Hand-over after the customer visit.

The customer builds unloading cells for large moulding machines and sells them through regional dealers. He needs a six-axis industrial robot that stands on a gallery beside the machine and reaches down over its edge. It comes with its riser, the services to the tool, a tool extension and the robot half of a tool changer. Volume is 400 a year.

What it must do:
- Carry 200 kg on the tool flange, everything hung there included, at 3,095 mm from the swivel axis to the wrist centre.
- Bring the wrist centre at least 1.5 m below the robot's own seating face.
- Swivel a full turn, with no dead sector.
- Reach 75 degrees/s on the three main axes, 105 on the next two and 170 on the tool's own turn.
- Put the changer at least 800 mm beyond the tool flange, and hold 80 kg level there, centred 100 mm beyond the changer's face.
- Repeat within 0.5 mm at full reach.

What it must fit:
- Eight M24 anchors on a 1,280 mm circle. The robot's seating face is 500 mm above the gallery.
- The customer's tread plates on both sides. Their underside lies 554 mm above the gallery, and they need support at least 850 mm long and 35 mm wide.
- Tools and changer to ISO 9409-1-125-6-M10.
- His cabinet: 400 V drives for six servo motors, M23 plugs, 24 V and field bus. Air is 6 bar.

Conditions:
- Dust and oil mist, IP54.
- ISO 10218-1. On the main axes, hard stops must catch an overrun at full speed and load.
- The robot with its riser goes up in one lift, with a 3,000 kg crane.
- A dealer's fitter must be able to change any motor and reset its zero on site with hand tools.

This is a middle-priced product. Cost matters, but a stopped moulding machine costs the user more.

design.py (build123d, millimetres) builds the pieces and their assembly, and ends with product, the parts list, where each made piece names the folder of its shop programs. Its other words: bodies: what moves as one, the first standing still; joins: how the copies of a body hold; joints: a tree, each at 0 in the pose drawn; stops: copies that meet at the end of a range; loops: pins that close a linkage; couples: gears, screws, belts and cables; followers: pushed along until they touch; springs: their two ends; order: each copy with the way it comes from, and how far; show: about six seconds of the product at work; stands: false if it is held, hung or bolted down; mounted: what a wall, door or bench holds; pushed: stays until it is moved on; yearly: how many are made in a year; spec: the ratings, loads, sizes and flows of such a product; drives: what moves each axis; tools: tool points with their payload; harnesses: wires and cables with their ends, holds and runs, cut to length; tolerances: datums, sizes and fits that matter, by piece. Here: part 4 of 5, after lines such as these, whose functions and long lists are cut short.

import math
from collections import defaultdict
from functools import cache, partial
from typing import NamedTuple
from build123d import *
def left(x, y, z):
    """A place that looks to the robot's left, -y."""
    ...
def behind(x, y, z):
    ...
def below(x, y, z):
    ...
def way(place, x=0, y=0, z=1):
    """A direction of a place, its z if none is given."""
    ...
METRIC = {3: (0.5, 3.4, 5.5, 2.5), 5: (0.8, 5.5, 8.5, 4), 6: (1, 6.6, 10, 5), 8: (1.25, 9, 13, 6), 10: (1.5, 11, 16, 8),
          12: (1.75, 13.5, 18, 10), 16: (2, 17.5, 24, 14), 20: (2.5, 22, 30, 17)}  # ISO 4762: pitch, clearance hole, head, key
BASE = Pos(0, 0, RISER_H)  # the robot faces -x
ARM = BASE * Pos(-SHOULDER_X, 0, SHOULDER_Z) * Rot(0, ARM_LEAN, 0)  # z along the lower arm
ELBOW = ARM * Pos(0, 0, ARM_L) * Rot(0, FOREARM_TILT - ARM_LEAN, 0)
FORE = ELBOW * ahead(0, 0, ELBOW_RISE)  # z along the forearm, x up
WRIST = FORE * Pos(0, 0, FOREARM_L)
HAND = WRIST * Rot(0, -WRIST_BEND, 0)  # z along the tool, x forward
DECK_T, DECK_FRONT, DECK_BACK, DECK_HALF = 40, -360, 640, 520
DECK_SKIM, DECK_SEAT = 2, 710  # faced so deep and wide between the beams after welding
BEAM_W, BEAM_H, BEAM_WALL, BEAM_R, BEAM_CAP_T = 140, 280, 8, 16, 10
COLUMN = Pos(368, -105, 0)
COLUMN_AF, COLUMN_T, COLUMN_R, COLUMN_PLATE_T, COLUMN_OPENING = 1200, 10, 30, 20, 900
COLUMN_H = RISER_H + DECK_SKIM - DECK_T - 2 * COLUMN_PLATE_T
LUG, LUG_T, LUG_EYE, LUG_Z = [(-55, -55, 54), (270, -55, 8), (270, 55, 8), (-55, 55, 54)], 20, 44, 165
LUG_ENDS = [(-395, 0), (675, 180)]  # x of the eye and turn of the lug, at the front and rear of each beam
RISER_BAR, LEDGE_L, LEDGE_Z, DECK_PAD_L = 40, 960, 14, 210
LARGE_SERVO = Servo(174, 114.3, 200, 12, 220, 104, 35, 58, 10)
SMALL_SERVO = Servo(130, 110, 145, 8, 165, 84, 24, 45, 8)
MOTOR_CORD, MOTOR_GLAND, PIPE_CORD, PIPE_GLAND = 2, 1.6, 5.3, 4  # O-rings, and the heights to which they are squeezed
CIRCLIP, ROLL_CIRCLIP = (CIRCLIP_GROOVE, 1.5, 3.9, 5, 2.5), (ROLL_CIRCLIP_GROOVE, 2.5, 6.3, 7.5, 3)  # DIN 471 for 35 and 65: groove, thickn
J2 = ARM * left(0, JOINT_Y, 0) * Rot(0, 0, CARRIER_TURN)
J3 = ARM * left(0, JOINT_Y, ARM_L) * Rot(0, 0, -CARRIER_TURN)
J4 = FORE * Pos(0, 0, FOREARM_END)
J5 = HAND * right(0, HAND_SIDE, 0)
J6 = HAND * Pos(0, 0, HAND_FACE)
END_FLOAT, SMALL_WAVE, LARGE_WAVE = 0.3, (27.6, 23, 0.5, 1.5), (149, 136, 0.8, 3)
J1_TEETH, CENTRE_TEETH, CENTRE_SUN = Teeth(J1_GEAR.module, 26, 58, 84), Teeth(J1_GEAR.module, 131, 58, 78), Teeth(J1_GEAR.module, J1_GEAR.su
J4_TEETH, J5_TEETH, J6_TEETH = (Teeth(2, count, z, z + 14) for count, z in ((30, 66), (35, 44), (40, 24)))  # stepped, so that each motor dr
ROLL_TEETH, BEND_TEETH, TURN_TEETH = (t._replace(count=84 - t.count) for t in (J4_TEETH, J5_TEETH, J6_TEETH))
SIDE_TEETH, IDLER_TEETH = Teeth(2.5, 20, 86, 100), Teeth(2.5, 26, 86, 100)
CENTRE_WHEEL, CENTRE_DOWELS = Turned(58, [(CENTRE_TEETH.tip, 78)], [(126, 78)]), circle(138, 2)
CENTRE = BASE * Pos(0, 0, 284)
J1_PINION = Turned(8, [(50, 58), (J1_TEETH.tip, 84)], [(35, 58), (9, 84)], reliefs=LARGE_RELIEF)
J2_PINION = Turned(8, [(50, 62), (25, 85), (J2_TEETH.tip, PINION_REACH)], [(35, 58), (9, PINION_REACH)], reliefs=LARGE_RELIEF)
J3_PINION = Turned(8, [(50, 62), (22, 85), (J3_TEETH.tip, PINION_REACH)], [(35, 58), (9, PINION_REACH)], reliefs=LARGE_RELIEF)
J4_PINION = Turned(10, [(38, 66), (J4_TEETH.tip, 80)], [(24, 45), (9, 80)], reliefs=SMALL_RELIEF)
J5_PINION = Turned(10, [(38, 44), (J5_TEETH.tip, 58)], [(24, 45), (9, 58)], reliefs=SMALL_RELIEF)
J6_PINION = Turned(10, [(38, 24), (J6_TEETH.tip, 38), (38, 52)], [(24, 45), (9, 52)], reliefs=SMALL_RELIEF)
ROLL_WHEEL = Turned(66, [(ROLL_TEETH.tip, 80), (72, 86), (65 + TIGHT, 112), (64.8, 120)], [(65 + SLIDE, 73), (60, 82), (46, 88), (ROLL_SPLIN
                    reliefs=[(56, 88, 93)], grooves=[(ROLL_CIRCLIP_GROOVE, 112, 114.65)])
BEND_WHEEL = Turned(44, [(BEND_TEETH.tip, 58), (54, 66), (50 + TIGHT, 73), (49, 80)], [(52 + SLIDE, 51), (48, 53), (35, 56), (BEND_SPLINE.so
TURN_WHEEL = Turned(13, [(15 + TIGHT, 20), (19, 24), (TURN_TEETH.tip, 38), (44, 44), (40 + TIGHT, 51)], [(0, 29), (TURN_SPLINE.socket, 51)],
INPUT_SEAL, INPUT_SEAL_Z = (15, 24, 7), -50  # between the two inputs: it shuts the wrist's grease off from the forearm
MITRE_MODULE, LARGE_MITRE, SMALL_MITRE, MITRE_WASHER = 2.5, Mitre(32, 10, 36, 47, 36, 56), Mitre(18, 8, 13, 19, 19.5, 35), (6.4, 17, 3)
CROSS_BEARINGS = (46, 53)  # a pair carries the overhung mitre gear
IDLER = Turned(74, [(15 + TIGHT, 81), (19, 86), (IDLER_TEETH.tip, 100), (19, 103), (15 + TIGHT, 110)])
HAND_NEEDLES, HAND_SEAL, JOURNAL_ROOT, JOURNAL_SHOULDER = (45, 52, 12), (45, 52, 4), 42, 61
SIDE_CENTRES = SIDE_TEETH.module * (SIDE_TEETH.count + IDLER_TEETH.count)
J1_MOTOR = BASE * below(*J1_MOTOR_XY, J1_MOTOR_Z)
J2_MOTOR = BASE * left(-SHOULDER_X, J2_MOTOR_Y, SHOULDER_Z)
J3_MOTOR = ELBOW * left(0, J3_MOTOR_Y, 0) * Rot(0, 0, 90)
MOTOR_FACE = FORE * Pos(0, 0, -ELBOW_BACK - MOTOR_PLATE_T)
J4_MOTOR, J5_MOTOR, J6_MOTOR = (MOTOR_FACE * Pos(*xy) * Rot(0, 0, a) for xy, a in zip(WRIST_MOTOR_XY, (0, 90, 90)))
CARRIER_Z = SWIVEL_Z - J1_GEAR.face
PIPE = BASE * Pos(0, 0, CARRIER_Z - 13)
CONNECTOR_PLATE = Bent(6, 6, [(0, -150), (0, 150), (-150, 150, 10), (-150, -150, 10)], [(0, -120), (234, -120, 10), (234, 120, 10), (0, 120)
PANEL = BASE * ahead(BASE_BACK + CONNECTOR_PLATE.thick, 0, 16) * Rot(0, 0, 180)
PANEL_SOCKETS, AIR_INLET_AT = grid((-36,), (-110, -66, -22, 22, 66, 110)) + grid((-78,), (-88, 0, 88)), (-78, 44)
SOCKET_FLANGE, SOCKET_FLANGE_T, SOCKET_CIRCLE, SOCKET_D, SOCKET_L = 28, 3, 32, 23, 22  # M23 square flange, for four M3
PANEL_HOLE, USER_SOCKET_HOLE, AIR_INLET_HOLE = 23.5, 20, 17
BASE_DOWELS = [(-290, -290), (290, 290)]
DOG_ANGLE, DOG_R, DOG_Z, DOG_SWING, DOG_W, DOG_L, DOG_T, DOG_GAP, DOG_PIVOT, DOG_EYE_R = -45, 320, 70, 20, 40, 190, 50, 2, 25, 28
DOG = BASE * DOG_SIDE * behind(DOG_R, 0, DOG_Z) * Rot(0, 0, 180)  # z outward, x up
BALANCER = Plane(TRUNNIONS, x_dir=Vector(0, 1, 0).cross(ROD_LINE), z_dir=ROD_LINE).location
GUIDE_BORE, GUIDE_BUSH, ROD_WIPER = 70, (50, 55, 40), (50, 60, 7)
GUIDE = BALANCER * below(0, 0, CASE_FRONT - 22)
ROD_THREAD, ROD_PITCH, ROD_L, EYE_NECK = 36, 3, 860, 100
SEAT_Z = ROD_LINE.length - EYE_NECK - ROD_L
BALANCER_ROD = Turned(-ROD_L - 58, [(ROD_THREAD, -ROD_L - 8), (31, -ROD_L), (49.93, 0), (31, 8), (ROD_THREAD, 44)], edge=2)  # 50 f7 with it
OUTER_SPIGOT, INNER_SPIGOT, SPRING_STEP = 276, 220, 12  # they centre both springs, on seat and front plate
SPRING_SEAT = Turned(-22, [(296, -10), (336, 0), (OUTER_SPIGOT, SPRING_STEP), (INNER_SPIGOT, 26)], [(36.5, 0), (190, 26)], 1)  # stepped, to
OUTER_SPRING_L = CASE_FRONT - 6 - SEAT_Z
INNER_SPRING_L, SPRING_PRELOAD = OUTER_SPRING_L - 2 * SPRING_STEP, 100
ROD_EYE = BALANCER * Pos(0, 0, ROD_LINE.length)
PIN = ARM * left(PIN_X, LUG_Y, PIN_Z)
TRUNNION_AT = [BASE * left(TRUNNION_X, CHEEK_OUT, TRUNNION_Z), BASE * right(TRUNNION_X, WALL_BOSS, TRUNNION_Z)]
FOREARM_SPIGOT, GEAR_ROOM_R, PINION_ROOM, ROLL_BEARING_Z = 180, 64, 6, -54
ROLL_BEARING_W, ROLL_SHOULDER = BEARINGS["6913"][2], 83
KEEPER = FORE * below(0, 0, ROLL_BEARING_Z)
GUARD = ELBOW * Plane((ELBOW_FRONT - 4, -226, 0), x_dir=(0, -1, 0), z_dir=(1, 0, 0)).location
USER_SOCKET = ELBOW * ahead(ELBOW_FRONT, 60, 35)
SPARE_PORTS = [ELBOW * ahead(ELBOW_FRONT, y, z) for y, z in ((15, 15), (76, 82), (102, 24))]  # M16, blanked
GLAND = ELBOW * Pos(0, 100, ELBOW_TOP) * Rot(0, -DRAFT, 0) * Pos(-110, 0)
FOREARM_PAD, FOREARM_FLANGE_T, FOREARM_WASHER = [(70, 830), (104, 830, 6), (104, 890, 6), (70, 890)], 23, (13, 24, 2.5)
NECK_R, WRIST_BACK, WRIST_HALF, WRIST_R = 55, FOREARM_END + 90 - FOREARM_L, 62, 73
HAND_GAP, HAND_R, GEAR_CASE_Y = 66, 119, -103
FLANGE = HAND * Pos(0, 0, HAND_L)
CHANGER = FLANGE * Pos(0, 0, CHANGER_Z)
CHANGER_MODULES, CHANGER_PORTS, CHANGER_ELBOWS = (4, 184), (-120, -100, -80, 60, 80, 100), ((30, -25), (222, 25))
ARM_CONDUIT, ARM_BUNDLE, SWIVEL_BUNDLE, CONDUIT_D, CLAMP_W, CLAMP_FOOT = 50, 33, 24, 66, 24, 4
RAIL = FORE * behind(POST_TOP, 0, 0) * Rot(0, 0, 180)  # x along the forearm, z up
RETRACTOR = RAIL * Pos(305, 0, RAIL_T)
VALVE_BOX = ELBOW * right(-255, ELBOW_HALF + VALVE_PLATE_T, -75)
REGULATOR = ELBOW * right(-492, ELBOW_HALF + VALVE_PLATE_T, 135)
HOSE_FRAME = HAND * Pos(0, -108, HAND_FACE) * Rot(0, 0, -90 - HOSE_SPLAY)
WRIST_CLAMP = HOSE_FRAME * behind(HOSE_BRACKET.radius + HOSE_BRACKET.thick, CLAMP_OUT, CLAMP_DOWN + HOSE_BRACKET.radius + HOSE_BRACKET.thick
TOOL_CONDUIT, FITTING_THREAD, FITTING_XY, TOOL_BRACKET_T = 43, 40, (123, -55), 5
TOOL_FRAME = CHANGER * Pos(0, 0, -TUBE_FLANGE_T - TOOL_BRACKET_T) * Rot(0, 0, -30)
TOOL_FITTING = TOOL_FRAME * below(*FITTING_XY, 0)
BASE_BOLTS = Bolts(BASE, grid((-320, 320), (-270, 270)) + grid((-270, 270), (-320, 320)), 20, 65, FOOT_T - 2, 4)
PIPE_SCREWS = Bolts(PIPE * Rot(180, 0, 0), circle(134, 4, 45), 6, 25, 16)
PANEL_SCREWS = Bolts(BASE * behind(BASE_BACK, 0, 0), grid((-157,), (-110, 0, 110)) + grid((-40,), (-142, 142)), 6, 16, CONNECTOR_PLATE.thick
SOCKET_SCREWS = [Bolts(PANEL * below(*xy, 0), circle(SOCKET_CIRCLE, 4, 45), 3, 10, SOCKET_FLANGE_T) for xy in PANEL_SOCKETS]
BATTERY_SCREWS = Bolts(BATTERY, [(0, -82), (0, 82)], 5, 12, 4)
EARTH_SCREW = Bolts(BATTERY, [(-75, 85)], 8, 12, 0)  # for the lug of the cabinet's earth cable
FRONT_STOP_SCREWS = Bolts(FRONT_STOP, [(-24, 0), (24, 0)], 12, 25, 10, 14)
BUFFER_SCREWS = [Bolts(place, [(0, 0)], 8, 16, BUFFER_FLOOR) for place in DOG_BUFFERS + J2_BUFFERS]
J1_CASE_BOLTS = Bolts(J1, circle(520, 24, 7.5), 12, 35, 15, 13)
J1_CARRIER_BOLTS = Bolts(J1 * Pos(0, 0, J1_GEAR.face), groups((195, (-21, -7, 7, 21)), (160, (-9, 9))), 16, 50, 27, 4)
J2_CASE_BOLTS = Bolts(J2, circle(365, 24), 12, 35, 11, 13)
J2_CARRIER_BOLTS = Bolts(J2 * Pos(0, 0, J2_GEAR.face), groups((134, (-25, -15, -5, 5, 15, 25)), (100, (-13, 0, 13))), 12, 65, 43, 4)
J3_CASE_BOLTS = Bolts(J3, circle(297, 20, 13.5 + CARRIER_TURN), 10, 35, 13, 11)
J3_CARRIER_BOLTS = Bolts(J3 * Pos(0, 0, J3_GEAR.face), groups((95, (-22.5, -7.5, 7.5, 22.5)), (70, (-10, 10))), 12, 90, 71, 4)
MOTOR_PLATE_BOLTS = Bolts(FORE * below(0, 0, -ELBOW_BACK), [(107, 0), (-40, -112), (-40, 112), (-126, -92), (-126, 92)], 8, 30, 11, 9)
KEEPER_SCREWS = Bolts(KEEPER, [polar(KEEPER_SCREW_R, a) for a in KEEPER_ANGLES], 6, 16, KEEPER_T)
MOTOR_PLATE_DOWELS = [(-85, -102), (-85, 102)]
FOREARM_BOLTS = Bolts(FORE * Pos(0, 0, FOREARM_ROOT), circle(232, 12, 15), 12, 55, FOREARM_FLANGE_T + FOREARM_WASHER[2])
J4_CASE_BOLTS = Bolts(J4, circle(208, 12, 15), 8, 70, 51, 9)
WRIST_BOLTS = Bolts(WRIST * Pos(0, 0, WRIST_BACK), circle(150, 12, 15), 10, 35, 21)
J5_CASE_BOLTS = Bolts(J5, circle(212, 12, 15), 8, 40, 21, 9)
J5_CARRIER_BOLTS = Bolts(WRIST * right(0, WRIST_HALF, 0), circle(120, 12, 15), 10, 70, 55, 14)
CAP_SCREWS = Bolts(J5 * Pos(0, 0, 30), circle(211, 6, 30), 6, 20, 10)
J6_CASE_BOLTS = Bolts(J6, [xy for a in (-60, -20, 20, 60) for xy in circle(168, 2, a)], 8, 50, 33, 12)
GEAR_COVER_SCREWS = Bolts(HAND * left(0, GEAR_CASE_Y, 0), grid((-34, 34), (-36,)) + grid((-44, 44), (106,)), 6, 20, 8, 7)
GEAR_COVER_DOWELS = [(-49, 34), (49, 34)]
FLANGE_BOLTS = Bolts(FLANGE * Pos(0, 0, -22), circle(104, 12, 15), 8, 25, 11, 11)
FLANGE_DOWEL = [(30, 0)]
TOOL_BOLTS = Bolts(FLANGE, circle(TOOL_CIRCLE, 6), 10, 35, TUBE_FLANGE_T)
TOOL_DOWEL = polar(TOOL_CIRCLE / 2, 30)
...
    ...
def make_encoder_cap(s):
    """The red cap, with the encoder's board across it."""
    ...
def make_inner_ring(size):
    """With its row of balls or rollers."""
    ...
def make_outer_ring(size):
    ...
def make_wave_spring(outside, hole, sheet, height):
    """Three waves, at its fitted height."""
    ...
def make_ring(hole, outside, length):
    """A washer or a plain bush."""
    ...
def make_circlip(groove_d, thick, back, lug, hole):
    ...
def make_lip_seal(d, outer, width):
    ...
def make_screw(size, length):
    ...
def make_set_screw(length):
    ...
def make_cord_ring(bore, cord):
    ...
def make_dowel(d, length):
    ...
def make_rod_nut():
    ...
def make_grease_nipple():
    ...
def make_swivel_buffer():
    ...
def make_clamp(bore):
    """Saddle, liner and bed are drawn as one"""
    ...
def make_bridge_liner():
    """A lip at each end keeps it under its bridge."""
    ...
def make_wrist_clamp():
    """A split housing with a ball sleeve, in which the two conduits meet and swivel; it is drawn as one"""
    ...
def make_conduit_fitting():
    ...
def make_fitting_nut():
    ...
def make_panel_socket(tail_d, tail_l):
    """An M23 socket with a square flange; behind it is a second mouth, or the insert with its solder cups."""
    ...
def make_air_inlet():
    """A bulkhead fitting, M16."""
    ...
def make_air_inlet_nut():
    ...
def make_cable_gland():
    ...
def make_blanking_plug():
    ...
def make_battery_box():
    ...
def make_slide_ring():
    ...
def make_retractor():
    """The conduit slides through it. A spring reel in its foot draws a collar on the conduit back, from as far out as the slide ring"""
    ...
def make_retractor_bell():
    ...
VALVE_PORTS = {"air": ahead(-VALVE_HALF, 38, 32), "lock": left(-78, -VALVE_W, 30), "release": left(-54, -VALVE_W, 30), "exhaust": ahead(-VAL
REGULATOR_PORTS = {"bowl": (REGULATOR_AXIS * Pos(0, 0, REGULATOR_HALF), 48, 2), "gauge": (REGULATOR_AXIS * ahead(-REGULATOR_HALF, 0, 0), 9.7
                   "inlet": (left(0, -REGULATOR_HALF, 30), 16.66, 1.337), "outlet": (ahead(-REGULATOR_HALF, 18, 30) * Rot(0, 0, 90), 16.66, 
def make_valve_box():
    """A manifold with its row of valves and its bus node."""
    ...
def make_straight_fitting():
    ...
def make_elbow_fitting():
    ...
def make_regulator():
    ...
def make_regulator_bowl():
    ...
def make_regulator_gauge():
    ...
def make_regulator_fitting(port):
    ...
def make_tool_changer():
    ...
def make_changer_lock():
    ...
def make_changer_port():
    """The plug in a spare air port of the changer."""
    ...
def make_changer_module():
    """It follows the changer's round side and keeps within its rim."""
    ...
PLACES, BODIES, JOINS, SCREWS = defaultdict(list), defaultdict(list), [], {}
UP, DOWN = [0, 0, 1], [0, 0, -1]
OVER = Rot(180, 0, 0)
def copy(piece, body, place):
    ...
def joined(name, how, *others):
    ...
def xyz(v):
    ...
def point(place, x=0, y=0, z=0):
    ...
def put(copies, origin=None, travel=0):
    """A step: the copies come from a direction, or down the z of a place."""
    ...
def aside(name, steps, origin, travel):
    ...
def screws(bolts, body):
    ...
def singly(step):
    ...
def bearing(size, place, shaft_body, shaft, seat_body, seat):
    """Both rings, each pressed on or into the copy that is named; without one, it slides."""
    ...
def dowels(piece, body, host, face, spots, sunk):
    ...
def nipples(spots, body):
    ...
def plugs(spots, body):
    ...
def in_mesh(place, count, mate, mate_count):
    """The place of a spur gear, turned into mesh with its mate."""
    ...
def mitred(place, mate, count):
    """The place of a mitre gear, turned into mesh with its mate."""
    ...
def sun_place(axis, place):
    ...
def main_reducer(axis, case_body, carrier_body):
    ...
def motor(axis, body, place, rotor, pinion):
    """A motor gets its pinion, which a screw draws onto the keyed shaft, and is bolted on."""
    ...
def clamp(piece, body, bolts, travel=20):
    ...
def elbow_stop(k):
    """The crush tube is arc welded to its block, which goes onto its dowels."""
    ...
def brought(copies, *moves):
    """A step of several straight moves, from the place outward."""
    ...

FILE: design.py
def side_gear(piece, body, place, *inner):
    """A gear of the hand: its bearings are pressed on at the bench, and slide into housing and cover."""
    shaft = copy(piece, body, place)
    seats = [(z, "wrist" if body == "cross shaft" else "hand", place * OVER) for z in inner[::-1]] + [(-GEAR_CASE_Y, "hand", place)]
    rings = [put(bearing("6902", place * Pos(0, 0, z), body, shaft, seat_body, None), origin, 45) for z, seat_body, origin in seats]
    return aside(body, [put(shaft), *rings], place, 110)

def drawn_on(body, gear, *moves):
    """Washer and screw of a small mitre gear: they come along its axis, after any further moves."""
    bolts = mitre_screw(gear)
    names = copy("Mitre washer", body, gear * below(0, 0, SMALL_MITRE.front)), screws(bolts, body)["put"]
    return [brought(name, way(bolts.face, z=bolts.length + 4), *moves) for name in names]


def clipped(body, gear, *moves):
    """The circlip of a large mitre gear, likewise."""
    return brought(joined(copy("Circlip", body, gear * below(0, 0, LARGE_MITRE.front)), "snap", BODIES[body][0]), way(gear, z=-22), *moves)


CENTRE_AT = sun_place(1, CENTRE)
SIDE_AT = mitred(HAND * left(0, 0, SIDE_CENTRES), J6_MITRE, SMALL_MITRE.count)
IDLER_AT = in_mesh(HAND * left(0, 0, SIDE_CENTRES / 2), IDLER_TEETH.count, SIDE_AT, SIDE_TEETH.count)
CROSS_AT = in_mesh(HAND * left(0, 0, 0), SIDE_TEETH.count, IDLER_AT, IDLER_TEETH.count)
BEND_AT = mitred(WRIST * OVER, J5_MITRE, LARGE_MITRE.count) * OVER
TURN_AT = mitred(WRIST * OVER, CROSS_AT, SMALL_MITRE.count) * OVER
TO_ELBOW, TO_MOTORS = WRIST.inverse() * FORE, WRIST.inverse() * MOTOR_FACE
BEAM_Y, BEAM_Z = DECK_HALF - BEAM_W / 2, DECK_SKIM + BEAM_H / 2

RISER_STEPS = [  # arc welded
    put(copy("Foot plate", "ground", COLUMN)),
    put([joined(copy("Column panel", "ground", COLUMN * Pos(0, 0, COLUMN_PLATE_T) * Rot(0, 0, a)), "weld", "Foot plate-1", "Column plate-1") for a in range(0, 360, 90)], UP, 50),
    put(copy("Column plate", "ground", COLUMN * Pos(0, 0, COLUMN_PLATE_T + COLUMN_H)), UP, 50),
    put(joined(copy("Deck", "ground", DECK), "weld", "Column plate-1"), UP, 50),
    put([joined(copy("Beam", "ground", BASE * Pos(DECK_FRONT + BEAM_CAP_T, s * BEAM_Y, BEAM_Z)), "weld", "Deck-1") for s in (-1, 1)], UP, 50),
    put([joined(copy("Beam cap", "ground", BASE * behind(x, s * BEAM_Y, BEAM_Z)), "weld", f"Beam-{k}") for k, s in ((1, -1), (2, 1)) for x in (DECK_FRONT, DECK_BACK - BEAM_CAP_T)], UP, 300),
    put(joined(copy("Deck pad", "ground", DECK * left(DECK_FRONT + RISER_BAR / 2, DECK_PAD_L / 2, -RISER_BAR / 2)), "weld", "Deck-1"), [-1, 0, 0], 60),
    put([joined(copy("Beam ledge", "ground", BASE * behind(DECK_FRONT + 2 * BEAM_CAP_T, s * (DECK_HALF + RISER_BAR / 2), LEDGE_Z + RISER_BAR / 2)), "weld", f"Beam-{k}") for k, s in ((1, -1), (2, 1))], UP, 300),
    put([joined(copy("Lifting lug", "ground", BASE * left(x, y, LUG_Z) * Rot(0, 0, turn)), "weld", f"Beam-{k}") for k, y in ((1, -DECK_HALF), (2, DECK_HALF + LUG_T)) for x, turn in LUG_ENDS], UP, 200)]

SWIVEL_STEPS = [
    dowels("Dowel 20x60", "ground", "Deck-1", BASE, BASE_DOWELS, 30),
    *aside("swivel", [
        put(copy("Turret", "turret", BASE)),
        put(joined(copy("Pipe seal", "turret", BASE * below(0, 0, 395)), "press", "Turret-1"), DOWN, 200),
        put(copy("Large wave spring", "turret", CENTRE * Pos(0, 0, 96)), DOWN, 200),
        *aside("centre gear", [
            put(copy("Centre gear", "centre gear", CENTRE_AT)), put(joined(copy("Centre wheel", "centre gear", CENTRE_AT), "press", "Centre gear-1"), UP, 50),
            dowels("Dowel 6x30", "centre gear", "Centre gear-1", CENTRE_AT * Pos(0, 0, CENTRE_TEETH.end), CENTRE_DOWELS, 30),
            put(bearing("6824", CENTRE * Pos(0, 0, 80), "centre gear", "Centre gear-1", "turret", None), UP, 30),
            put(bearing("6824", CENTRE, "centre gear", "Centre gear-1", "ground", None), DOWN, 30)], DOWN, 200),
        put(main_reducer(1, "turret", "ground"), DOWN, 120), screws(J1_CASE_BOLTS, "turret"),
        *aside("base", [put(copy("Base", "ground", BASE)), put(copy("Cable pipe", "ground", PIPE), UP, 30), screws(PIPE_SCREWS, "ground"),
                        put(copy("Pipe O ring", "ground", BASE * Pos(0, 0, CARRIER_Z - PIPE_GLAND / 2)), UP, 220),
                        put(joined(copy("Pipe liner", "ground", PIPE), "press", "Cable pipe-1"), UP, 250), *[step for bolts in BUFFER_SCREWS[:2] for step in clamp("Dog buffer", "ground", bolts)],
                        put(copy("Stop dog", "dog", DOG * Rot(0, 0, -DOG_SWING) * Pos(0, 0, DOG_GAP)), UP, 200),
                        put(joined(copy("Dog pin", "ground", DOG), "press", "Base-1"), DOG, 130)], DOWN, 230),
        screws(J1_CARRIER_BOLTS, "ground")], UP, 300),
    *singly(screws(BASE_BOLTS, "ground")),
    *clamp("Swivel buffer", "ground", FRONT_STOP_SCREWS),
    screws(EARTH_SCREW, "ground"),
    put(copy("Cable mast", "turret", MAST_FRAME), MAST_SCREWS.face, 20), screws(MAST_SCREWS, "turret"),
    *clamp("Bundle clamp", "turret", MAST_CLAMP_SCREWS[0]), *clamp("Small clamp", "turret", MAST_CLAMP_SCREWS[1]),
    *clamp("Bundle clamp", "turret", TURRET_CLAMP_SCREWS[0]), *clamp("Bundle clamp", "turret", TURRET_CLAMP_SCREWS[1]),
    *motor(1, "turret", J1_MOTOR, in_mesh(J1_MOTOR, J1_TEETH.count, CENTRE_AT, CENTRE_TEETH.count), J1_PINION)]

ARM_STEPS = [
    *[step for bolts in BUFFER_SCREWS[2:] for step in clamp("Stop buffer", "turret", bolts)],
    put(main_reducer(2, "turret", "arm"), J2, 130), screws(J2_CASE_BOLTS, "turret"),
    put(copy("Lower arm", "arm", ARM), J2, 60), screws(J2_CARRIER_BOLTS, "arm"),
    *motor(2, "turret", J2_MOTOR, sun_place(2, J2_MOTOR), J2_PINION),
    *nipples(TURRET_NIPPLES, "turret"), *plugs(TURRET_PLUGS, "turret"), *nipples(ARM_NIPPLES, "arm"),
    *aside("elbow", [put(copy("Elbow housing", "elbow", ELBOW)), put(main_reducer(3, "elbow", "arm"), J3, 120), screws(J3_CASE_BOLTS, "elbow"),
                     *elbow_stop(1), *elbow_stop(2)], J3 * OVER, 40),
    screws(J3_CARRIER_BOLTS, "arm"),
    *motor(3, "elbow", J3_MOTOR, sun_place(3, J3_MOTOR), J3_PINION),
    put(copy("Forearm", "elbow", FORE), FORE, 30), *singly(put([copy("Washer M12", "elbow", p) for p in FOREARM_BOLTS.at(FOREARM_FLANGE_T)], FORE, 30)),
    *singly(screws(FOREARM_BOLTS, "elbow")), *nipples(ELBOW_NIPPLES, "elbow"), *plugs(ELBOW_PLUGS, "elbow"),
    put([copy("J4 reducer case", "elbow", J4), copy("J4 reducer output", "wrist", J4), copy("J4 reducer input", "roll shaft", J4)], J4, 30), screws(J4_CASE_BOLTS, "elbow")]

BY_J5_BORE, BY_J6_BORE = way(J5, z=150), way(J6, z=80)
WRIST_STEPS = [
    *aside("wrist", [
        put(copy("Wrist housing", "wrist", WRIST)),
        *aside("wrist inputs", [
            put(copy("Bend input", "bend shaft", BEND_AT)),
            *[put(bearing("6908", WRIST * Pos(0, 0, z), "bend shaft", "Bend input-1", "wrist", "Wrist housing-1"), WRIST, 60) for z in (-80, -68)],
            put(joined(copy("Shaft seal", "bend shaft", WRIST * Pos(0, 0, INPUT_SEAL_Z)), "press", "Bend input-1"), WRIST, 30),
            put(bearing("6902", WRIST * Pos(0, 0, -42), "turn shaft", "Turn input-1", "bend shaft", "Bend input-1"), WRIST, 20),
            *aside("turn input", [put(copy("Turn input", "turn shaft", TURN_AT)),
                                  put(bearing("6902", WRIST * Pos(0, 0, -120), "turn shaft", "Turn input-1", "bend shaft", None), WRIST, 110)], WRIST * OVER, 190)],
            WRIST * OVER, 220),
        put(copy("Neck sleeve", "wrist", WRIST * Pos(0, 0, WRIST_BACK - 6 + END_FLOAT)), WRIST * OVER, 160),
        brought(copy("Large mitre gear", "bend shaft", BEND_AT * OVER), way(WRIST, z=42), BY_J5_BORE), clipped("bend shaft", BEND_AT * OVER, BY_J5_BORE)], WRIST, 30),
    *singly(screws(WRIST_BOLTS, "wrist")),
    *aside("hand", [
        put(copy("Hand housing", "hand", HAND)),
        put(joined(copy("Hand seal", "hand", CROSS_AT * Pos(0, 0, HAND_GAP)), "press", "Hand housing-1"), SIDE_AT, 50),
        put(joined(copy("Needle bearing", "hand", CROSS_AT * Pos(0, 0, HAND_GAP + HAND_SEAL[2])), "press", "Hand housing-1"), SIDE_AT, 50),
        dowels("Dowel 8x24", "hand", "Hand housing-1", GEAR_COVER_SCREWS.face, GEAR_COVER_DOWELS, 14),
        *side_gear("Cross shaft", "side shaft", SIDE_AT, *CROSS_BEARINGS),
        brought(copy("Small mitre gear", "side shaft", SIDE_AT), way(SIDE_AT, z=-16), BY_J6_BORE), *drawn_on("side shaft", SIDE_AT, BY_J6_BORE), *plugs(HAND_PLUGS + MITRE_ROOM_PLUGS, "hand")], HAND, 220),
    put(joined(copy("Hand journal", "wrist", CROSS_AT), "press", "Wrist housing-1"), CROSS_AT, 70),
    brought(copy("Small mitre gear", "turn shaft", TURN_AT * OVER), way(WRIST, z=20), BY_J5_BORE),
    brought(copy("Small mitre gear", "cross shaft", CROSS_AT), way(CROSS_AT, z=7), way(WRIST, z=12), BY_J5_BORE),
    *side_gear("Cross shaft", "cross shaft", CROSS_AT, *CROSS_BEARINGS),
    *drawn_on("turn shaft", TURN_AT * OVER, BY_J5_BORE), *drawn_on("cross shaft", CROSS_AT, BY_J5_BORE), *plugs(WRIST_PLUGS, "wrist"),
    *aside("J5 reducer", [put([copy("J5 reducer case", "hand", J5), copy("J5 reducer output", "wrist", J5), copy("J5 reducer input", "J5 input", J5)]),
                          put(copy("Large mitre gear", "J5 input", J5_MITRE), J5 * OVER, 30), clipped("J5 input", J5_MITRE)], J5, 100),
    screws(J5_CASE_BOLTS, "hand"), screws(J5_CARRIER_BOLTS, "wrist"),
    *clamp("Wrist cap", "hand", CAP_SCREWS),
    *side_gear("Idler", "idler", IDLER_AT, IDLER.start),
    put(copy("Gear cover", "hand", GEAR_COVER_SCREWS.face), SIDE_AT, 30),
    screws(GEAR_COVER_SCREWS, "hand"), *nipples(CASE_NIPPLES, "hand"), *plugs(COVER_PLUGS, "hand"),
    *aside("J6 reducer", [put([copy("J6 reducer case", "hand", J6), copy("J6 reducer output", "flange", J6), copy("J6 reducer input", "J6 input", J6)]),
                          put(copy("Small mitre gear", "J6 input", J6_MITRE), J6 * OVER, 30), *drawn_on("J6 input", J6_MITRE)], J6, 50),
    screws(J6_CASE_BOLTS, "hand"),
    dowels("Dowel 8x24", "flange", "J6 reducer output-1", FLANGE_BOLTS.face, FLANGE_DOWEL, 12),
    put(copy("Tool flange", "flange", FLANGE), HAND, 20), screws(FLANGE_BOLTS, "flange")]

WRIST_DRIVE_STEPS = [  # the splines are packed with grease
    put(copy("Roll shaft", "roll shaft", FORE), FORE * OVER, 1150),
    *aside("roll wheel", [
        put(copy("Roll wheel", "roll shaft", MOTOR_FACE)), put(copy("Bearing keeper", "elbow", KEEPER), FORE, 50),
        *[put(bearing("6913", FORE * Pos(0, 0, ROLL_BEARING_Z + z), "roll shaft", "Roll wheel-1", "elbow", None), FORE, 50) for z in (0, ROLL_BEARING_W)],
        put(joined(copy("Roll circlip", "roll shaft", FORE * Pos(0, 0, ROLL_BEARING_Z + 2 * ROLL_BEARING_W)), "snap", "Roll wheel-1"), FORE, 20)], FORE * OVER, 130),
    screws(KEEPER_SCREWS, "elbow"),
    put(copy("Bend shaft", "bend shaft", BEND_AT * TO_ELBOW), FORE * OVER, 1270),
    *aside("bend wheel", [put(copy("Bend wheel", "bend shaft", BEND_AT * TO_MOTORS)),
                          put(bearing("6810", MOTOR_FACE * Pos(0, 0, ROLL_WHEEL.start), "bend shaft", "Bend wheel-1", "roll shaft", None), FORE, 30)], FORE * OVER, 80),
    put(copy("Turn shaft", "turn shaft", TURN_AT * TO_ELBOW), FORE * OVER, 1300),
    *aside("turn wheel", [put(copy("Turn wheel", "turn shaft", TURN_AT * TO_MOTORS)),
                          put(bearing("6808", MOTOR_FACE * Pos(0, 0, BEND_WHEEL.start), "turn shaft", "Turn wheel-1", "bend shaft", None), FORE, 20),
                          put(bearing("6902", MOTOR_FACE * Pos(0, 0, TURN_WHEEL.start), "turn shaft", "Turn wheel-1", "elbow", None), FORE * OVER, 20)], FORE * OVER, 60),
    dowels("Dowel 8x24", "elbow", "Elbow housing-1", MOTOR_PLATE_BOLTS.face, MOTOR_PLATE_DOWELS, 12),
    *aside("motor plate", [put(copy("Motor plate", "elbow", MOTOR_FACE)), *[put(copy("Small wave spring", "elbow", MOTOR_FACE * Pos(0, 0, WAVE_SEAT + z)), FORE, 20) for z in WAVE_NEST]], FORE * OVER, 30),
    screws(MOTOR_PLATE_BOLTS, "elbow"),
    *motor(4, "elbow", J4_MOTOR, in_mesh(J4_MOTOR, J4_TEETH.count, MOTOR_FACE, ROLL_TEETH.count), J4_PINION),
    *motor(5, "elbow", J5_MOTOR, in_mesh(J5_MOTOR, J5_TEETH.count, BEND_AT * TO_MOTORS, BEND_TEETH.count), J5_PINION),
    *motor(6, "elbow", J6_MOTOR, in_mesh(J6_MOTOR, J6_TEETH.count, TURN_AT * TO_MOTORS, TURN_TEETH.count), J6_PINION)]

SPRING_AT = BALANCER * Pos(0, 0, SEAT_Z)
SPRINGS = {"Outer spring": (SPRING_AT, OUTER_SPRING_L), "Inner spring": (SPRING_AT * Pos(0, 0, SPRING_STEP), INNER_SPRING_L)}
BALANCER_STEPS = [
    {"group": "balancer", "steps": [  # closed in a guarded press
        put(copy("Front plate", "balancer", FRONT_PLATE_BOLTS.face)),
        put(joined(copy("Rod guide", "balancer", GUIDE), "press", "Front plate-1"), BALANCER, 340),
        *[put(joined(copy("Guide bush", "balancer", GUIDE * Pos(0, 0, z)), "press", "Rod guide-1"), origin, 100) for z, origin in ((-1, BALANCER), (232, GUIDE))],
        put(joined(copy("Rod wiper", "balancer", GUIDE * below(0, 0, -1)), "press", "Rod guide-1"), BALANCER, 60),
        *aside("rod", [put(copy("Rod end", "rod", ROD_EYE)),
                       put(copy("Balancer rod", "rod", ROD_EYE * Pos(0, 0, -EYE_NECK)), BALANCER * OVER, 60),
                       put(copy("Rod lock screw", "rod", ROD_EYE * ROD_LOCK), ROD_EYE * ROD_LOCK, 24)], BALANCER, 980),
        put([copy(name, "balancer", place) for name, (place, _) in SPRINGS.items()], BALANCER * OVER, 950),
        put(copy("Spring seat", "rod", SPRING_AT), BALANCER * OVER, 90),
        put(copy("Rod nut", "rod", SPRING_AT * below(0, 0, SPRING_SEAT.start)), BALANCER * OVER, 50),
        put(copy("Balancer case", "balancer", BALANCER), BALANCER * OVER, 950), screws(FRONT_PLATE_BOLTS, "balancer"),
        *clamp("Rear cover", "balancer", REAR_COVER_SCREWS),
        *[put(joined(copy("Trunnion bush", "balancer", at), "press", "Balancer case-1"), at, 40) for at in TRUNNION_AT]]},
    # The seat rests on the floor of the case; a jack screw at the rear opening lifts it 12 until the pin is in, which the steps leave out
    {"put": ["@balancer"], "path": [xyz(way(BALANCER, 0, 0, -330)), [0, 0, 90], [0, -600, 0]]},
    put(joined(copy("Rod pin", "arm", PIN), "press", "Lower arm-1"), PIN, 170),
    put(bearing("NNF5010", PIN * Pos(0, 0, 32), "arm", "Rod pin-1", "rod", "Rod end-1"), PIN, 90),
    put(joined(copy("Eye sleeve", "rod", PIN), "press", "Rod end-1"), PIN, 40),
    put(copy("Pin cap", "arm", PIN), PIN, 40), screws(PIN_SCREWS, "arm"), *nipples(PIN_NIPPLES, "arm"),
    dowels("Dowel 12x30", "turret", "Turret-1", SUPPORT_FRAME, SUPPORT_DOWELS, 15),
    put(copy("Side support", "turret", SUPPORT_FRAME), SUPPORT_FRAME, 40), screws(SUPPORT_BOLTS, "turret"),
    *[step for bolts in TRUNNION_SCREWS for step in (put(copy("Trunnion", "turret", bolts.face), bolts.face, 80), screws(bolts, "turret"))],
    *nipples(TRUNNION_NIPPLES, "turret")]

COVER_STEPS = [
    *aside("side cover", [put(copy("Side cover", "turret", SIDE_COVER_SCREWS.face)), *clamp("Harness clamp", "turret", COVER_CLAMP_SCREWS)], SIDE_COVER_SCREWS.face, 70),
    screws(SIDE_COVER_SCREWS, "turret"), screws(SPARE_SCREWS, "turret"),
    *clamp("Harness clamp", "arm", ARM_CLAMP_SCREWS),
    *[step for body, bolts in zip(("arm", "elbow"), BRIDGE_SCREWS) for step in (put(copy("Bridge liner", body, bolts.face), bolts.face, 20), *clamp("Cable bridge", body, bolts, 60))],
    *[step for bolts in ELBOW_CLAMP_SCREWS for step in clamp("Small clamp", "elbow", bolts)],
    put(copy("Cable gland", "elbow", GLAND), GLAND, 20), *clamp("User socket", "elbow", USER_SOCKET_SCREWS),
    put([copy("Blanking plug", "elbow", port) for port in SPARE_PORTS], USER_SOCKET, 12),
    *clamp("Battery box", "ground", BATTERY_SCREWS),
    *aside("connector panel", [  # plugged up before it is pushed home
        put(copy("Connector plate", "ground", PANEL)),
        *[step for bolts in SOCKET_SCREWS for step in clamp("Panel socket", "ground", bolts)],
        put(copy("Air inlet", "ground", PANEL * below(*AIR_INLET_AT, 0)), PANEL * OVER, 30), put(copy("Air inlet nut", "ground", PANEL * Pos(*AIR_INLET_AT, CONNECTOR_PLATE.thick)), PANEL, 30),
        *clamp("Bundle clamp", "ground", PANEL_CLAMP_SCREWS[0]), *clamp("Small clamp", "ground", PANEL_CLAMP_SCREWS[1])], [1, 0, 0], 250),
    screws(PANEL_SCREWS, "ground"),
    put(copy("Cable guard", "elbow", GUARD), xyz(way(ELBOW, 0, -1, 0)), 80), screws(GUARD_SCREWS, "elbow"),
    *clamp("Arm cover", "arm", ARM_COVER_SCREWS)]

TOOL_STEPS = [
    dowels("Dowel 10x20", "flange", "Tool flange-1", FLANGE, [TOOL_DOWEL], 10),
    *aside("extension", [put(copy("Extension tube", "flange", TUBE)),
                         *[step for at, bolts in zip((FLANGE, CHANGER * OVER), TUBE_BOLTS)
                           for step in (dowels("Dowel 8x24", "flange", "Extension tube-1", bolts.face, TUBE_DOWELS, 14), put(copy("Tube flange", "flange", at), bolts.face, 20), screws(bolts, "flange"))],
                         put(joined(copy("Dowel 10x20", "flange", CHANGER * OVER * Pos(*TOOL_DOWEL, -10)), "press", "Tube flange-2"), CHANGER, 20)], HAND, 30),
    *singly(screws(TOOL_BOLTS, "flange")),
    *aside("hose bracket", [put(copy("Hose bracket", "hand", HOSE_FRAME)), *clamp("Wrist clamp", "hand", WRIST_CLAMP_SCREWS)], WRIST_CLAMP, 80),
    screws(HOSE_BRACKET_SCREWS, "hand"),
    put([copy("Tool changer", "flange", CHANGER), copy("Changer lock", "flange", CHANGER), *[copy("Changer module", "flange", CHANGER * Rot(0, 0, a)) for a in CHANGER_MODULES],
         *[copy("Changer port", "flange", CHANGER * Rot(0, 0, a)) for a in CHANGER_PORTS],
         *[copy("Changer elbow", "flange", CHANGER * Rot(0, 0, a) * behind(95, 0, 58) * Rot(0, 0, lean)) for a, lean in CHANGER_ELBOWS]], HAND, 30),
    *singly(screws(CHANGER_BOLTS._replace(spots=[xy for xy in TOOL_BOLTS.spots if xy not in TOOL_BRACKET_SCREWS.spots]), "flange")),
    *aside("tool bracket", [put(copy("Tool bracket", "flange", TOOL_FRAME)), put(copy("Conduit fitting", "flange", TOOL_FITTING), TOOL_FITTING, 20),
                            put(copy("Fitting nut", "flange", TOOL_FITTING * below(0, 0, -TOOL_BRACKET_T)), TOOL_FITTING * OVER, 20)], TOOL_FITTING, 40),
    screws(TOOL_BRACKET_SCREWS, "flange"),
    *clamp("Anchor arm", "elbow", ANCHOR_ARM_SCREWS), *clamp("Anchor clamp", "elbow", ANCHOR_CLAMP_SCREWS),
    *clamp("Dress rail", "elbow", RAIL_SCREWS),
    put([copy("Retractor", "elbow", RETRACTOR), copy("Retractor bell", "elbow", RETRACTOR)], RAIL, 30), screws(RETRACTOR_SCREWS, "elbow"),
    *clamp("Slide ring", "elbow", SLIDE_RING_SCREWS),
    *aside("valve unit", [
        put(copy("Valve plate", "elbow", VALVE_FRAME)),
        put([copy("Valve box", "elbow", VALVE_BOX), *[copy("Valve fitting", "elbow", VALVE_BOX * port) for port in VALVE_PORTS.values()]], VALVE_BOX, 20), screws(VALVE_BOX_SCREWS, "elbow"),
        put([copy("Regulator", "elbow", REGULATOR), *[copy(f"Regulator {part}", "elbow", REGULATOR * place) for part, (place, *_) in REGULATOR_PORTS.items()]], REGULATOR, 20),
        screws(REGULATOR_SCREWS, "elbow")], VALVE_BOX, 40),
    screws(VALVE_PLATE_SCREWS, "elbow")]

if __name__ == "__main__":
    assembly = Compound(children=[
        PLACES["Foot plate"][0] * make_foot_plate(),  # Foot plate-1
        *[place * make_column_panel() for place in PLACES["Column panel"]],  # Column panel
        PLACES["Column plate"][0] * make_column_plate(),  # Column plate-1
        PLACES["Deck"][0] * make_deck(),  # Deck-1
        *[place * make_beam() for place in PLACES["Beam"]],  # Beam
        *[place * make_beam_cap() for place in PLACES["Beam cap"]],  # Beam cap
        PLACES["Deck pad"][0] * make_deck_pad(),  # Deck pad-1
        *[place * make_beam_ledge() for place in PLACES["Beam ledge"]],  # Beam ledge
        *[place * make_lifting_lug() for place in PLACES["Lifting lug"]],  # Lifting lug
        *[place * make_dowel(20, 60) for place in PLACES["Dowel 20x60"]],  # Dowel 20x60
        PLACES["Turret"][0] * make_turret(),  # Turret-1

        PLACES["Pipe seal"][0] * make_lip_seal(100, 120, 12),  # Pipe seal-1
        PLACES["Large wave spring"][0] * make_wave_spring(*LARGE_WAVE),  # Large wave spring-1
        PLACES["Centre gear"][0] * make_centre_gear(),  # Centre gear-1
        PLACES["Centre wheel"][0] * make_centre_wheel(),  # Centre wheel-1
        *[place * make_dowel(6, 30) for place in PLACES["Dowel 6x30"]],  # Dowel 6x30
        *[place * make_inner_ring("6824") for place in PLACES["Bearing 6824 inner ring"]],  # Bearing 6824 inner ring
        *[place * make_outer_ring("6824") for place in PLACES["Bearing 6824 outer ring"]],  # Bearing 6824 outer ring
        PLACES["J1 pin ring"][0] * make_pin_ring(1),  # J1 pin ring-1
        PLACES["J1 O ring"][0] * make_o_ring(1),  # J1 O ring-1
        PLACES["J1 carrier"][0] * make_carrier(1),  # J1 carrier-1
        *[place * make_crank(1) for place in PLACES["J1 crank"]],  # J1 crank
        *[place * make_lobed_disc(1) for place in PLACES["J1 lobed disc"]],  # J1 lobed disc
        PLACES["Base"][0] * make_base(),  # Base-1
        PLACES["Cable pipe"][0] * make_cable_pipe(),  # Cable pipe-1
        PLACES["Pipe O ring"][0] * make_cord_ring(109, PIPE_CORD),  # Pipe O ring-1
        PLACES["Pipe liner"][0] * make_pipe_liner(),  # Pipe liner-1
        *[place * make_stop_buffer() for place in PLACES["Stop buffer"]],  # Stop buffer
        *[place * make_dog_buffer() for place in PLACES["Dog buffer"]],  # Dog buffer
        PLACES["Stop dog"][0] * make_stop_dog(),  # Stop dog-1
        PLACES["Dog pin"][0] * make_dog_pin(),  # Dog pin-1
        PLACES["Swivel buffer"][0] * make_swivel_buffer(),  # Swivel buffer-1
        PLACES["Cable mast"][0] * make_cable_mast(),  # Cable mast-1
        *[place * make_clamp(ARM_BUNDLE) for place in PLACES["Bundle clamp"]],  # Bundle clamp
        *[place * make_clamp(SWIVEL_BUNDLE) for place in PLACES["Small clamp"]],  # Small clamp
        *[place * make_motor_frame(LARGE_SERVO) for place in PLACES["Large motor frame"]],  # Large motor frame
        *[place * make_motor_brake(LARGE_SERVO) for place in PLACES["Large motor brake"]],  # Large motor brake
        *[place * make_encoder_cap(LARGE_SERVO) for place in PLACES["Large motor encoder"]],  # Large motor encoder
        *[place * make_motor_rotor(LARGE_SERVO) for place in PLACES["Large motor rotor"]],  # Large motor rotor
        PLACES["J1 pinion"][0] * make_j1_pinion(),  # J1 pinion-1
        *[place * make_cord_ring(114, MOTOR_CORD) for place in PLACES["Large motor seal"]],  # Large motor seal
        PLACES["J2 pin ring"][0] * make_pin_ring(2),  # J2 pin ring-1
        PLACES["J2 O ring"][0] * make_o_ring(2),  # J2 O ring-1
        PLACES["J2 carrier"][0] * make_carrier(2),  # J2 carrier-1
        *[place * make_crank(2) for place in PLACES["J2 crank"]],  # J2 crank
        *[place * make_lobed_disc(2) for place in PLACES["J2 lobed disc"]],  # J2 lobed disc
        PLACES["Lower arm"][0] * make_lower_arm(),  # Lower arm-1
        PLACES["J2 pinion"][0] * make_j2_pinion(),  # J2 pinion-1
        *[place * make_grease_nipple() for place in PLACES["Grease nipple"]],  # Grease nipple
        *[place * make_set_screw(10) for place in PLACES["Grease plug"]],  # Grease plug
        PLACES["Elbow housing"][0] * make_elbow_housing(),  # Elbow housing-1
        PLACES["J3 pin ring"][0] * make_pin_ring(3),  # J3 pin ring-1
        PLACES["J3 O ring"][0] * make_o_ring(3),  # J3 O ring-1
        PLACES["J3 carrier"][0] * make_carrier(3),  # J3 carrier-1
        *[place * make_crank(3) for place in PLACES["J3 crank"]],  # J3 crank
        *[place * make_lobed_disc(3) for place in PLACES["J3 lobed disc"]],  # J3 lobed disc
        *[place * make_elbow_stop() for place in PLACES["Elbow stop"]],  # Elbow stop
        *[place * make_crush_tube() for place in PLACES["Crush tube"]],  # Crush tube
        *[place * make_dowel(16, 40) for place in PLACES["Dowel 16x40"]],  # Dowel 16x40
        PLACES["J3 pinion"][0] * make_j3_pinion(),  # J3 pinion-1
        PLACES["Forearm"][0] * make_forearm(),  # Forearm-1
        *[place * make_ring(*FOREARM_WASHER) for place in PLACES["Washer M12"]],  # Washer M12
        PLACES["J4 reducer case"][0] * make_reducer_case(4),  # J4 reducer case-1
        PLACES["J4 reducer output"][0] * make_reducer_output(4),  # J4 reducer output-1
        PLACES["J4 reducer input"][0] * make_reducer_input(4),  # J4 reducer input-1
        PLACES["Wrist housing"][0] * make_wrist_housing(),  # Wrist housing-1
        PLACES["Bend input"][0] * make_bend_input(),  # Bend input-1
        *[place * make_inner_ring("6908") for place in PLACES["Bearing 6908 inner ring"]],  # Bearing 6908 inner ring
        *[place * make_outer_ring("6908") for place in PLACES["Bearing 6908 outer ring"]],  # Bearing 6908 outer ring
        *[place * make_inner_ring("6902") for place in PLACES["Bearing 6902 inner ring"]],  # Bearing 6902 inner ring
        *[place * make_outer_ring("6902") for place in PLACES["Bearing 6902 outer ring"]],  # Bearing 6902 outer ring
        PLACES["Turn input"][0] * make_turn_input(),  # Turn input-1
        PLACES["Neck sleeve"][0] * make_neck_sleeve(),  # Neck sleeve-1
        *[place * make_mitre(LARGE_MITRE) for place in PLACES["Large mitre gear"]],  # Large mitre gear
        *[place * make_circlip(*CIRCLIP) for place in PLACES["Circlip"]],  # Circlip
        PLACES["Shaft seal"][0] * make_lip_seal(*INPUT_SEAL),  # Shaft seal-1
        PLACES["Hand seal"][0] * make_lip_seal(*HAND_SEAL),  # Hand seal-1
        PLACES["Needle bearing"][0] * make_ring(*HAND_NEEDLES),  # Needle bearing-1
        PLACES["Hand journal"][0] * make_hand_journal(),  # Hand journal-1
        PLACES["Hand housing"][0] * make_hand_housing(),  # Hand housing-1
        *[place * make_dowel(8, 24) for place in PLACES["Dowel 8x24"]],  # Dowel 8x24
        *[place * make_cross_shaft() for place in PLACES["Cross shaft"]],  # Cross shaft
        *[place * make_mitre(SMALL_MITRE) for place in PLACES["Small mitre gear"]],  # Small mitre gear
        *[place * make_ring(*MITRE_WASHER) for place in PLACES["Mitre washer"]],  # Mitre washer
        PLACES["J5 reducer case"][0] * make_reducer_case(5),  # J5 reducer case-1
        PLACES["J5 reducer output"][0] * make_reducer_output(5),  # J5 reducer output-1
        PLACES["J5 reducer input"][0] * make_reducer_input(5),  # J5 reducer input-1
        PLACES["Wrist cap"][0] * make_wrist_cap(),  # Wrist cap-1
        PLACES["Idler"][0] * make_idler(),  # Idler-1
        PLACES["Gear cover"][0] * make_gear_cover(),  # Gear cover-1
        PLACES["J6 reducer case"][0] * make_reducer_case(6),  # J6 reducer case-1
        PLACES["J6 reducer output"][0] * make_reducer_output(6),  # J6 reducer output-1
        PLACES["J6 reducer input"][0] * make_reducer_input(6),  # J6 reducer input-1
        PLACES["Tool flange"][0] * make_tool_flange(),  # Tool flange-1
        PLACES["Roll shaft"][0] * make_roll_shaft(),  # Roll shaft-1
        *[place * make_inner_ring("6913") for place in PLACES["Bearing 6913 inner ring"]],  # Bearing 6913 inner ring
        *[place * make_outer_ring("6913") for place in PLACES["Bearing 6913 outer ring"]],  # Bearing 6913 outer ring
        PLACES["Bearing keeper"][0] * make_bearing_keeper(),  # Bearing keeper-1
        PLACES["Roll circlip"][0] * make_circlip(*ROLL_CIRCLIP),  # Roll circlip-1
        PLACES["Roll wheel"][0] * make_roll_wheel(),  # Roll wheel-1
        PLACES["Bend shaft"][0] * make_bend_shaft(),  # Bend shaft-1
        PLACES["Bearing 6810 inner ring"][0] * make_inner_ring("6810"),  # Bearing 6810 inner ring-1
        PLACES["Bearing 6810 outer ring"][0] * make_outer_ring("6810"),  # Bearing 6810 outer ring-1
        PLACES["Bend wheel"][0] * make_bend_wheel(),  # Bend wheel-1
        PLACES["Turn shaft"][0] * make_turn_shaft(),  # Turn shaft-1
        PLACES["Bearing 6808 inner ring"][0] * make_inner_ring("6808"),  # Bearing 6808 inner ring-1
        PLACES["Bearing 6808 outer ring"][0] * make_outer_ring("6808"),  # Bearing 6808 outer ring-1
        PLACES["Turn wheel"][0] * make_turn_wheel(),  # Turn wheel-1
        PLACES["Motor plate"][0] * make_motor_plate(),  # Motor plate-1
        *[place * make_wave_spring(*SMALL_WAVE) for place in PLACES["Small wave spring"]],  # Small wave spring
        *[place * make_motor_frame(SMALL_SERVO) for place in PLACES["Wrist motor frame"]],  # Wrist motor frame
        *[place * make_motor_brake(SMALL_SERVO) for place in PLACES["Wrist motor brake"]],  # Wrist motor brake
        *[place * make_encoder_cap(SMALL_SERVO) for place in PLACES["Wrist motor encoder"]],  # Wrist motor encoder
        *[place * make_motor_rotor(SMALL_SERVO) for place in PLACES["Wrist motor rotor"]],  # Wrist motor rotor
        PLACES["J4 pinion"][0] * make_j4_pinion(),  # J4 pinion-1
        *[place * make_cord_ring(110, MOTOR_CORD) for place in PLACES["Wrist motor seal"]],  # Wrist motor seal
        PLACES["J5 pinion"][0] * make_j5_pinion(),  # J5 pinion-1
        PLACES["J6 pinion"][0] * make_j6_pinion(),  # J6 pinion-1
        PLACES["Front plate"][0] * make_front_plate(),  # Front plate-1
        PLACES["Rod guide"][0] * make_rod_guide(),  # Rod guide-1
        *[place * make_ring(*GUIDE_BUSH) for place in PLACES["Guide bush"]],  # Guide bush
        PLACES["Rod wiper"][0] * make_lip_seal(*ROD_WIPER),  # Rod wiper-1
        PLACES["Rod end"][0] * make_rod_end(),  # Rod end-1
        PLACES["Balancer rod"][0] * make_balancer_rod(),  # Balancer rod-1
        PLACES["Rod lock screw"][0] * make_set_screw(16),  # Rod lock screw-1
        PLACES["Outer spring"][0] * make_outer_spring(),  # Outer spring-1
        PLACES["Inner spring"][0] * make_inner_spring(),  # Inner spring-1
        PLACES["Spring seat"][0] * make_spring_seat(),  # Spring seat-1
        PLACES["Rod nut"][0] * make_rod_nut(),  # Rod nut-1
        PLACES["Balancer case"][0] * make_balancer_case(),  # Balancer case-1
        PLACES["Rear cover"][0] * make_rear_cover(),  # Rear cover-1
        *[place * make_trunnion_bush() for place in PLACES["Trunnion bush"]],  # Trunnion bush
        PLACES["Rod pin"][0] * make_rod_pin(),  # Rod pin-1
        PLACES["Bearing NNF5010 inner ring"][0] * make_inner_ring("NNF5010"),  # Bearing NNF5010 inner ring-1
        PLACES["Bearing NNF5010 outer ring"][0] * make_outer_ring("NNF5010"),  # Bearing NNF5010 outer ring-1
        PLACES["Eye sleeve"][0] * make_eye_sleeve(),  # Eye sleeve-1
        PLACES["Pin cap"][0] * make_pin_cap(),  # Pin cap-1
        *[place * make_dowel(12, 30) for place in PLACES["Dowel 12x30"]],  # Dowel 12x30
        PLACES["Side support"][0] * make_side_support(),  # Side support-1
        *[place * make_trunnion() for place in PLACES["Trunnion"]],  # Trunnion
        PLACES["Side cover"][0] * make_side_cover(),  # Side cover-1
        *[place * make_clamp(ARM_CONDUIT) for place in PLACES["Harness clamp"]],  # Harness clamp
        PLACES["Cable gland"][0] * make_cable_gland(),  # Cable gland-1
        *[place * make_panel_socket(SOCKET_D, SOCKET_L) for place in PLACES["Panel socket"]],  # Panel socket
        PLACES["User socket"][0] * make_panel_socket(USER_SOCKET_HOLE - 0.4, 3),  # User socket-1
        *[place * make_blanking_plug() for place in PLACES["Blanking plug"]],  # Blanking plug
        PLACES["Battery box"][0] * make_battery_box(),  # Battery box-1
        PLACES["Connector plate"][0] * make_connector_plate(),  # Connector plate-1
        PLACES["Air inlet"][0] * make_air_inlet(),  # Air inlet-1
        PLACES["Air inlet nut"][0] * make_air_inlet_nut(),  # Air inlet nut-1
        PLACES["Cable guard"][0] * make_cable_guard(),  # Cable guard-1
        PLACES["Arm cover"][0] * make_arm_cover(),  # Arm cover-1
        *[place * make_bridge_liner() for place in PLACES["Bridge liner"]],  # Bridge liner
        *[place * make_cable_bridge() for place in PLACES["Cable bridge"]],  # Cable bridge
        *[place * make_dowel(10, 20) for place in PLACES["Dowel 10x20"]],  # Dowel 10x20
        PLACES["Extension tube"][0] * make_extension_tube(),  # Extension tube-1
        *[place * make_tube_flange() for place in PLACES["Tube flange"]],  # Tube flange
        PLACES["Hose bracket"][0] * make_hose_bracket(),  # Hose bracket-1
        PLACES["Wrist clamp"][0] * make_wrist_clamp(),  # Wrist clamp-1
        PLACES["Tool bracket"][0] * make_tool_bracket(),  # Tool bracket-1
        PLACES["Conduit fitting"][0] * make_conduit_fitting(),  # Conduit fitting-1
        PLACES["Fitting nut"][0] * make_fitting_nut(),  # Fitting nut-1
        PLACES["Tool changer"][0] * make_tool_changer(),  # Tool changer-1
        PLACES["Changer lock"][0] * make_changer_lock(),  # Changer lock-1
        *[place * make_changer_module() for place in PLACES["Changer module"]],  # Changer module
        *[place * make_changer_port() for place in PLACES["Changer port"]],  # Changer port
        *[place * make_elbow_fitting() for place in PLACES["Changer elbow"]],  # Changer elbow
        PLACES["Dress rail"][0] * make_dress_rail(),  # Dress rail-1
        PLACES["Retractor"][0] * make_retractor(),  # Retractor-1
        PLACES["Retractor bell"][0] * make_retractor_bell(),  # Retractor bell-1
        PLACES["Slide ring"][0] * make_slide_ring(),  # Slide ring-1
        PLACES["Valve plate"][0] * make_valve_plate(),  # Valve plate-1
        PLACES["Valve box"][0] * make_valve_box(),  # Valve box-1
        *[place * make_straight_fitting() for place in PLACES["Valve fitting"]],  # Valve fitting
        PLACES["Regulator"][0] * make_regulator(),  # Regulator-1
        PLACES["Regulator bowl"][0] * make_regulator_bowl(),  # Regulator bowl-1
        PLACES["Regulator gauge"][0] * make_regulator_gauge(),  # Regulator gauge-1
        PLACES["Regulator inlet"][0] * make_regulator_fitting("inlet"),  # Regulator inlet-1
        PLACES["Regulator outlet"][0] * make_regulator_fitting("outlet"),  # Regulator outlet-1
        PLACES["Anchor arm"][0] * make_anchor_arm(),  # Anchor arm-1
        PLACES["Anchor clamp"][0] * make_clamp(CONDUIT_D),  # Anchor clamp-1
        *[place * make_screw(3, 10) for place in PLACES["Screw M3x10"]],  # Screw M3x10
        *[place * make_screw(5, 12) for place in PLACES["Screw M5x12"]],  # Screw M5x12
        *[place * make_screw(6, 10) for place in PLACES["Screw M6x10"]],  # Screw M6x10
        *[place * make_screw(6, 12) for place in PLACES["Screw M6x12"]],  # Screw M6x12
        *[place * make_screw(6, 16) for place in PLACES["Screw M6x16"]],  # Screw M6x16
        *[place * make_screw(6, 20) for place in PLACES["Screw M6x20"]],  # Screw M6x20
        *[place * make_screw(6, 25) for place in PLACES["Screw M6x25"]],  # Screw M6x25
        PLACES["Screw M8x12"][0] * make_screw(8, 12),  # Screw M8x12-1
        *[place * make_screw(8, 16) for place in PLACES["Screw M8x16"]],  # Screw M8x16
        *[place * make_screw(8, 25) for place in PLACES["Screw M8x25"]],  # Screw M8x25
        *[place * make_screw(8, 30) for place in PLACES["Screw M8x30"]],  # Screw M8x30
        *[place * make_screw(8, 35) for place in PLACES["Screw M8x35"]],  # Screw M8x35
        *[place * make_screw(8, 40) for place in PLACES["Screw M8x40"]],  # Screw M8x40
        PLACES["Screw M8x45"][0] * make_screw(8, 45),  # Screw M8x45-1
        *[place * make_screw(8, 50) for place in PLACES["Screw M8x50"]],  # Screw M8x50
        PLACES["Screw M8x55"][0] * make_screw(8, 55),  # Screw M8x55-1
        *[place * make_screw(8, 65) for place in PLACES["Screw M8x65"]],  # Screw M8x65
        *[place * make_screw(8, 70) for place in PLACES["Screw M8x70"]],  # Screw M8x70
        *[place * make_screw(10, 25) for place in PLACES["Screw M10x25"]],  # Screw M10x25
        *[place * make_screw(10, 35) for place in PLACES["Screw M10x35"]],  # Screw M10x35
        *[place * make_screw(10, 40) for place in PLACES["Screw M10x40"]],  # Screw M10x40
        *[place * make_screw(10, 70) for place in PLACES["Screw M10x70"]],  # Screw M10x70
        *[place * make_screw(12, 25) for place in PLACES["Screw M12x25"]],  # Screw M12x25
        *[place * make_screw(12, 30) for place in PLACES["Screw M12x30"]],  # Screw M12x30
        *[place * make_screw(12, 35) for place in PLACES["Screw M12x35"]],  # Screw M12x35
        *[place * make_screw(12, 45) for place in PLACES["Screw M12x45"]],  # Screw M12x45
        *[place * make_screw(12, 55) for place in PLACES["Screw M12x55"]],  # Screw M12x55
        *[place * make_screw(12, 65) for place in PLACES["Screw M12x65"]],  # Screw M12x65
        *[place * make_screw(12, 90) for place in PLACES["Screw M12x90"]],  # Screw M12x90
        *[place * make_screw(16, 50) for place in PLACES["Screw M16x50"]],  # Screw M16x50
        *[place * make_screw(16, 55) for place in PLACES["Screw M16x55"]],  # Screw M16x55
        *[place * make_screw(20, 65) for place in PLACES["Screw M20x65"]],  # Screw M20x65
    ])


# ---------------------------------------------------------------- product
YELLOW, RISER_YELLOW, BLACK = "#e3c81c paint", "#e0c000 paint", "blackened steel"
IRON, LIGHT_CASTING, STEEL, ALUMINIUM = "ductile iron", "aluminium A356", "mild steel S235", "aluminium 6061-T6"
GEAR_STEEL, SHAFT_STEEL = "case-hardening steel 16MnCr5", "alloy steel 42CrMo4"


def made(material, finish, *names):
    return {name: {"folder": name.lower().replace(" ", "_"), "material": material, "finish": finish} for name in names}


def unit(name, finish, grams, holes=(), material="steel"):
    threads = [{"male": False, "d": h.tap, "pitch": METRIC[h.tap][0], "from": point(h.place), "to": point(h.place, z=-h.thread)} for h in holes]
    return {"bought": name, "finish": finish, "material": material, "grams": grams} | ({"threads": threads} if threads else {})


def thread(male, d, pitch, z0, z1):
    return {"male": male, "d": d, "pitch": pitch, "from": [0, 0, z0], "to": [0, 0, z1]}


PIECES = (made(STEEL, RISER_YELLOW, "Foot plate", "Column plate", "Column panel", "Deck", "Beam", "Beam cap", "Beam ledge", "Deck pad", "Lifting lug")
          | made("cast iron", "#3a414a paint", "Base") | made(STEEL, "#3a414a paint", "Connector plate") | made("structural steel S355", BLACK, "Stop dog")
          | made(IRON, YELLOW, "Turret", "Side support", "Lower arm", "Balancer case", "Front plate", "Rod end", "Wrist housing")
          | made(LIGHT_CASTING, YELLOW, "Elbow housing", "Forearm", "Hand housing")
          | made(ALUMINIUM, YELLOW, "Motor plate", "Gear cover", "Wrist cap")
          | made(STEEL, YELLOW, "Side cover", "Arm cover", "Cable bridge", "Rear cover", "Cable guard", "Cable mast", "Elbow stop", "Crush tube")
          | made(STEEL, BLACK, "Stop buffer", "Dog buffer", "Bearing keeper")
          | made(GEAR_STEEL, "steel", "Centre gear", *[f"J{n} pinion" for n in range(1, 7)], "Roll wheel", "Bend wheel", "Turn wheel", "Cross shaft", "Idler", "Hand journal")
          | made(SHAFT_STEEL, "steel", "Centre wheel", "Roll shaft", "Bend shaft", "Turn shaft", "Bend input", "Turn input")
          | made(SHAFT_STEEL, BLACK, "Trunnion", "Rod pin", "Dog pin") | made(SHAFT_STEEL, "chrome", "Balancer rod")
          | made("steel C45", BLACK, "Cable pipe", "Spring seat", "Rod guide", "Pin cap", "Eye sleeve", "Neck sleeve", "Tool flange", "Tube flange")
          | made("phosphor bronze", "bronze", "Trunnion bush") | made("acetal (POM)", "white plastic", "Pipe liner") | made("spring steel", "steel", "Outer spring", "Inner spring")
          | made(ALUMINIUM, "aluminium", "Extension tube", "Dress rail", "Anchor arm") | made(ALUMINIUM, "grey paint", "Valve plate") | made(STEEL, "dark grey paint", "Hose bracket", "Tool bracket")
          | SCREWS)
PIECES["Balancer rod"]["threads"] = [thread(True, ROD_THREAD, ROD_PITCH, 8, 44), thread(True, ROD_THREAD, ROD_PITCH, BALANCER_ROD.start, -ROD_L - 8)]
PIECES["Rod end"]["threads"] = [thread(False, ROD_THREAD, ROD_PITCH, -EYE_NECK, 50 - EYE_NECK)]

for axis, name, (ring_g, carrier_g, crank_g, disc_g) in (
        (1, "hollow cycloidal reducer, size 500, 4900 N m, with main bearings and seals", (37000, 75000, 4500, 9000)),
        (2, "cycloidal reducer, size 700, 7900 N m at 10 rpm, with main bearings and seals", (25000, 40000, 3800, 12800)),
        (3, "cycloidal reducer, size 500, 5500 N m at 10 rpm, with main bearings and seals", (15000, 24000, 2000, 6000))):
    _, place, _, bolts = MAIN_REDUCERS[axis]
    PIECES |= {f"J{axis} pin ring": unit(name, BLACK, ring_g), f"J{axis} O ring": unit(name, "black rubber", 10, material="rubber NBR"),
               f"J{axis} carrier": unit(name, BLACK, carrier_g, bolts.tapped(place)), f"J{axis} crank": unit(name, "steel", crank_g), f"J{axis} lobed disc": unit(name, "steel", disc_g)}
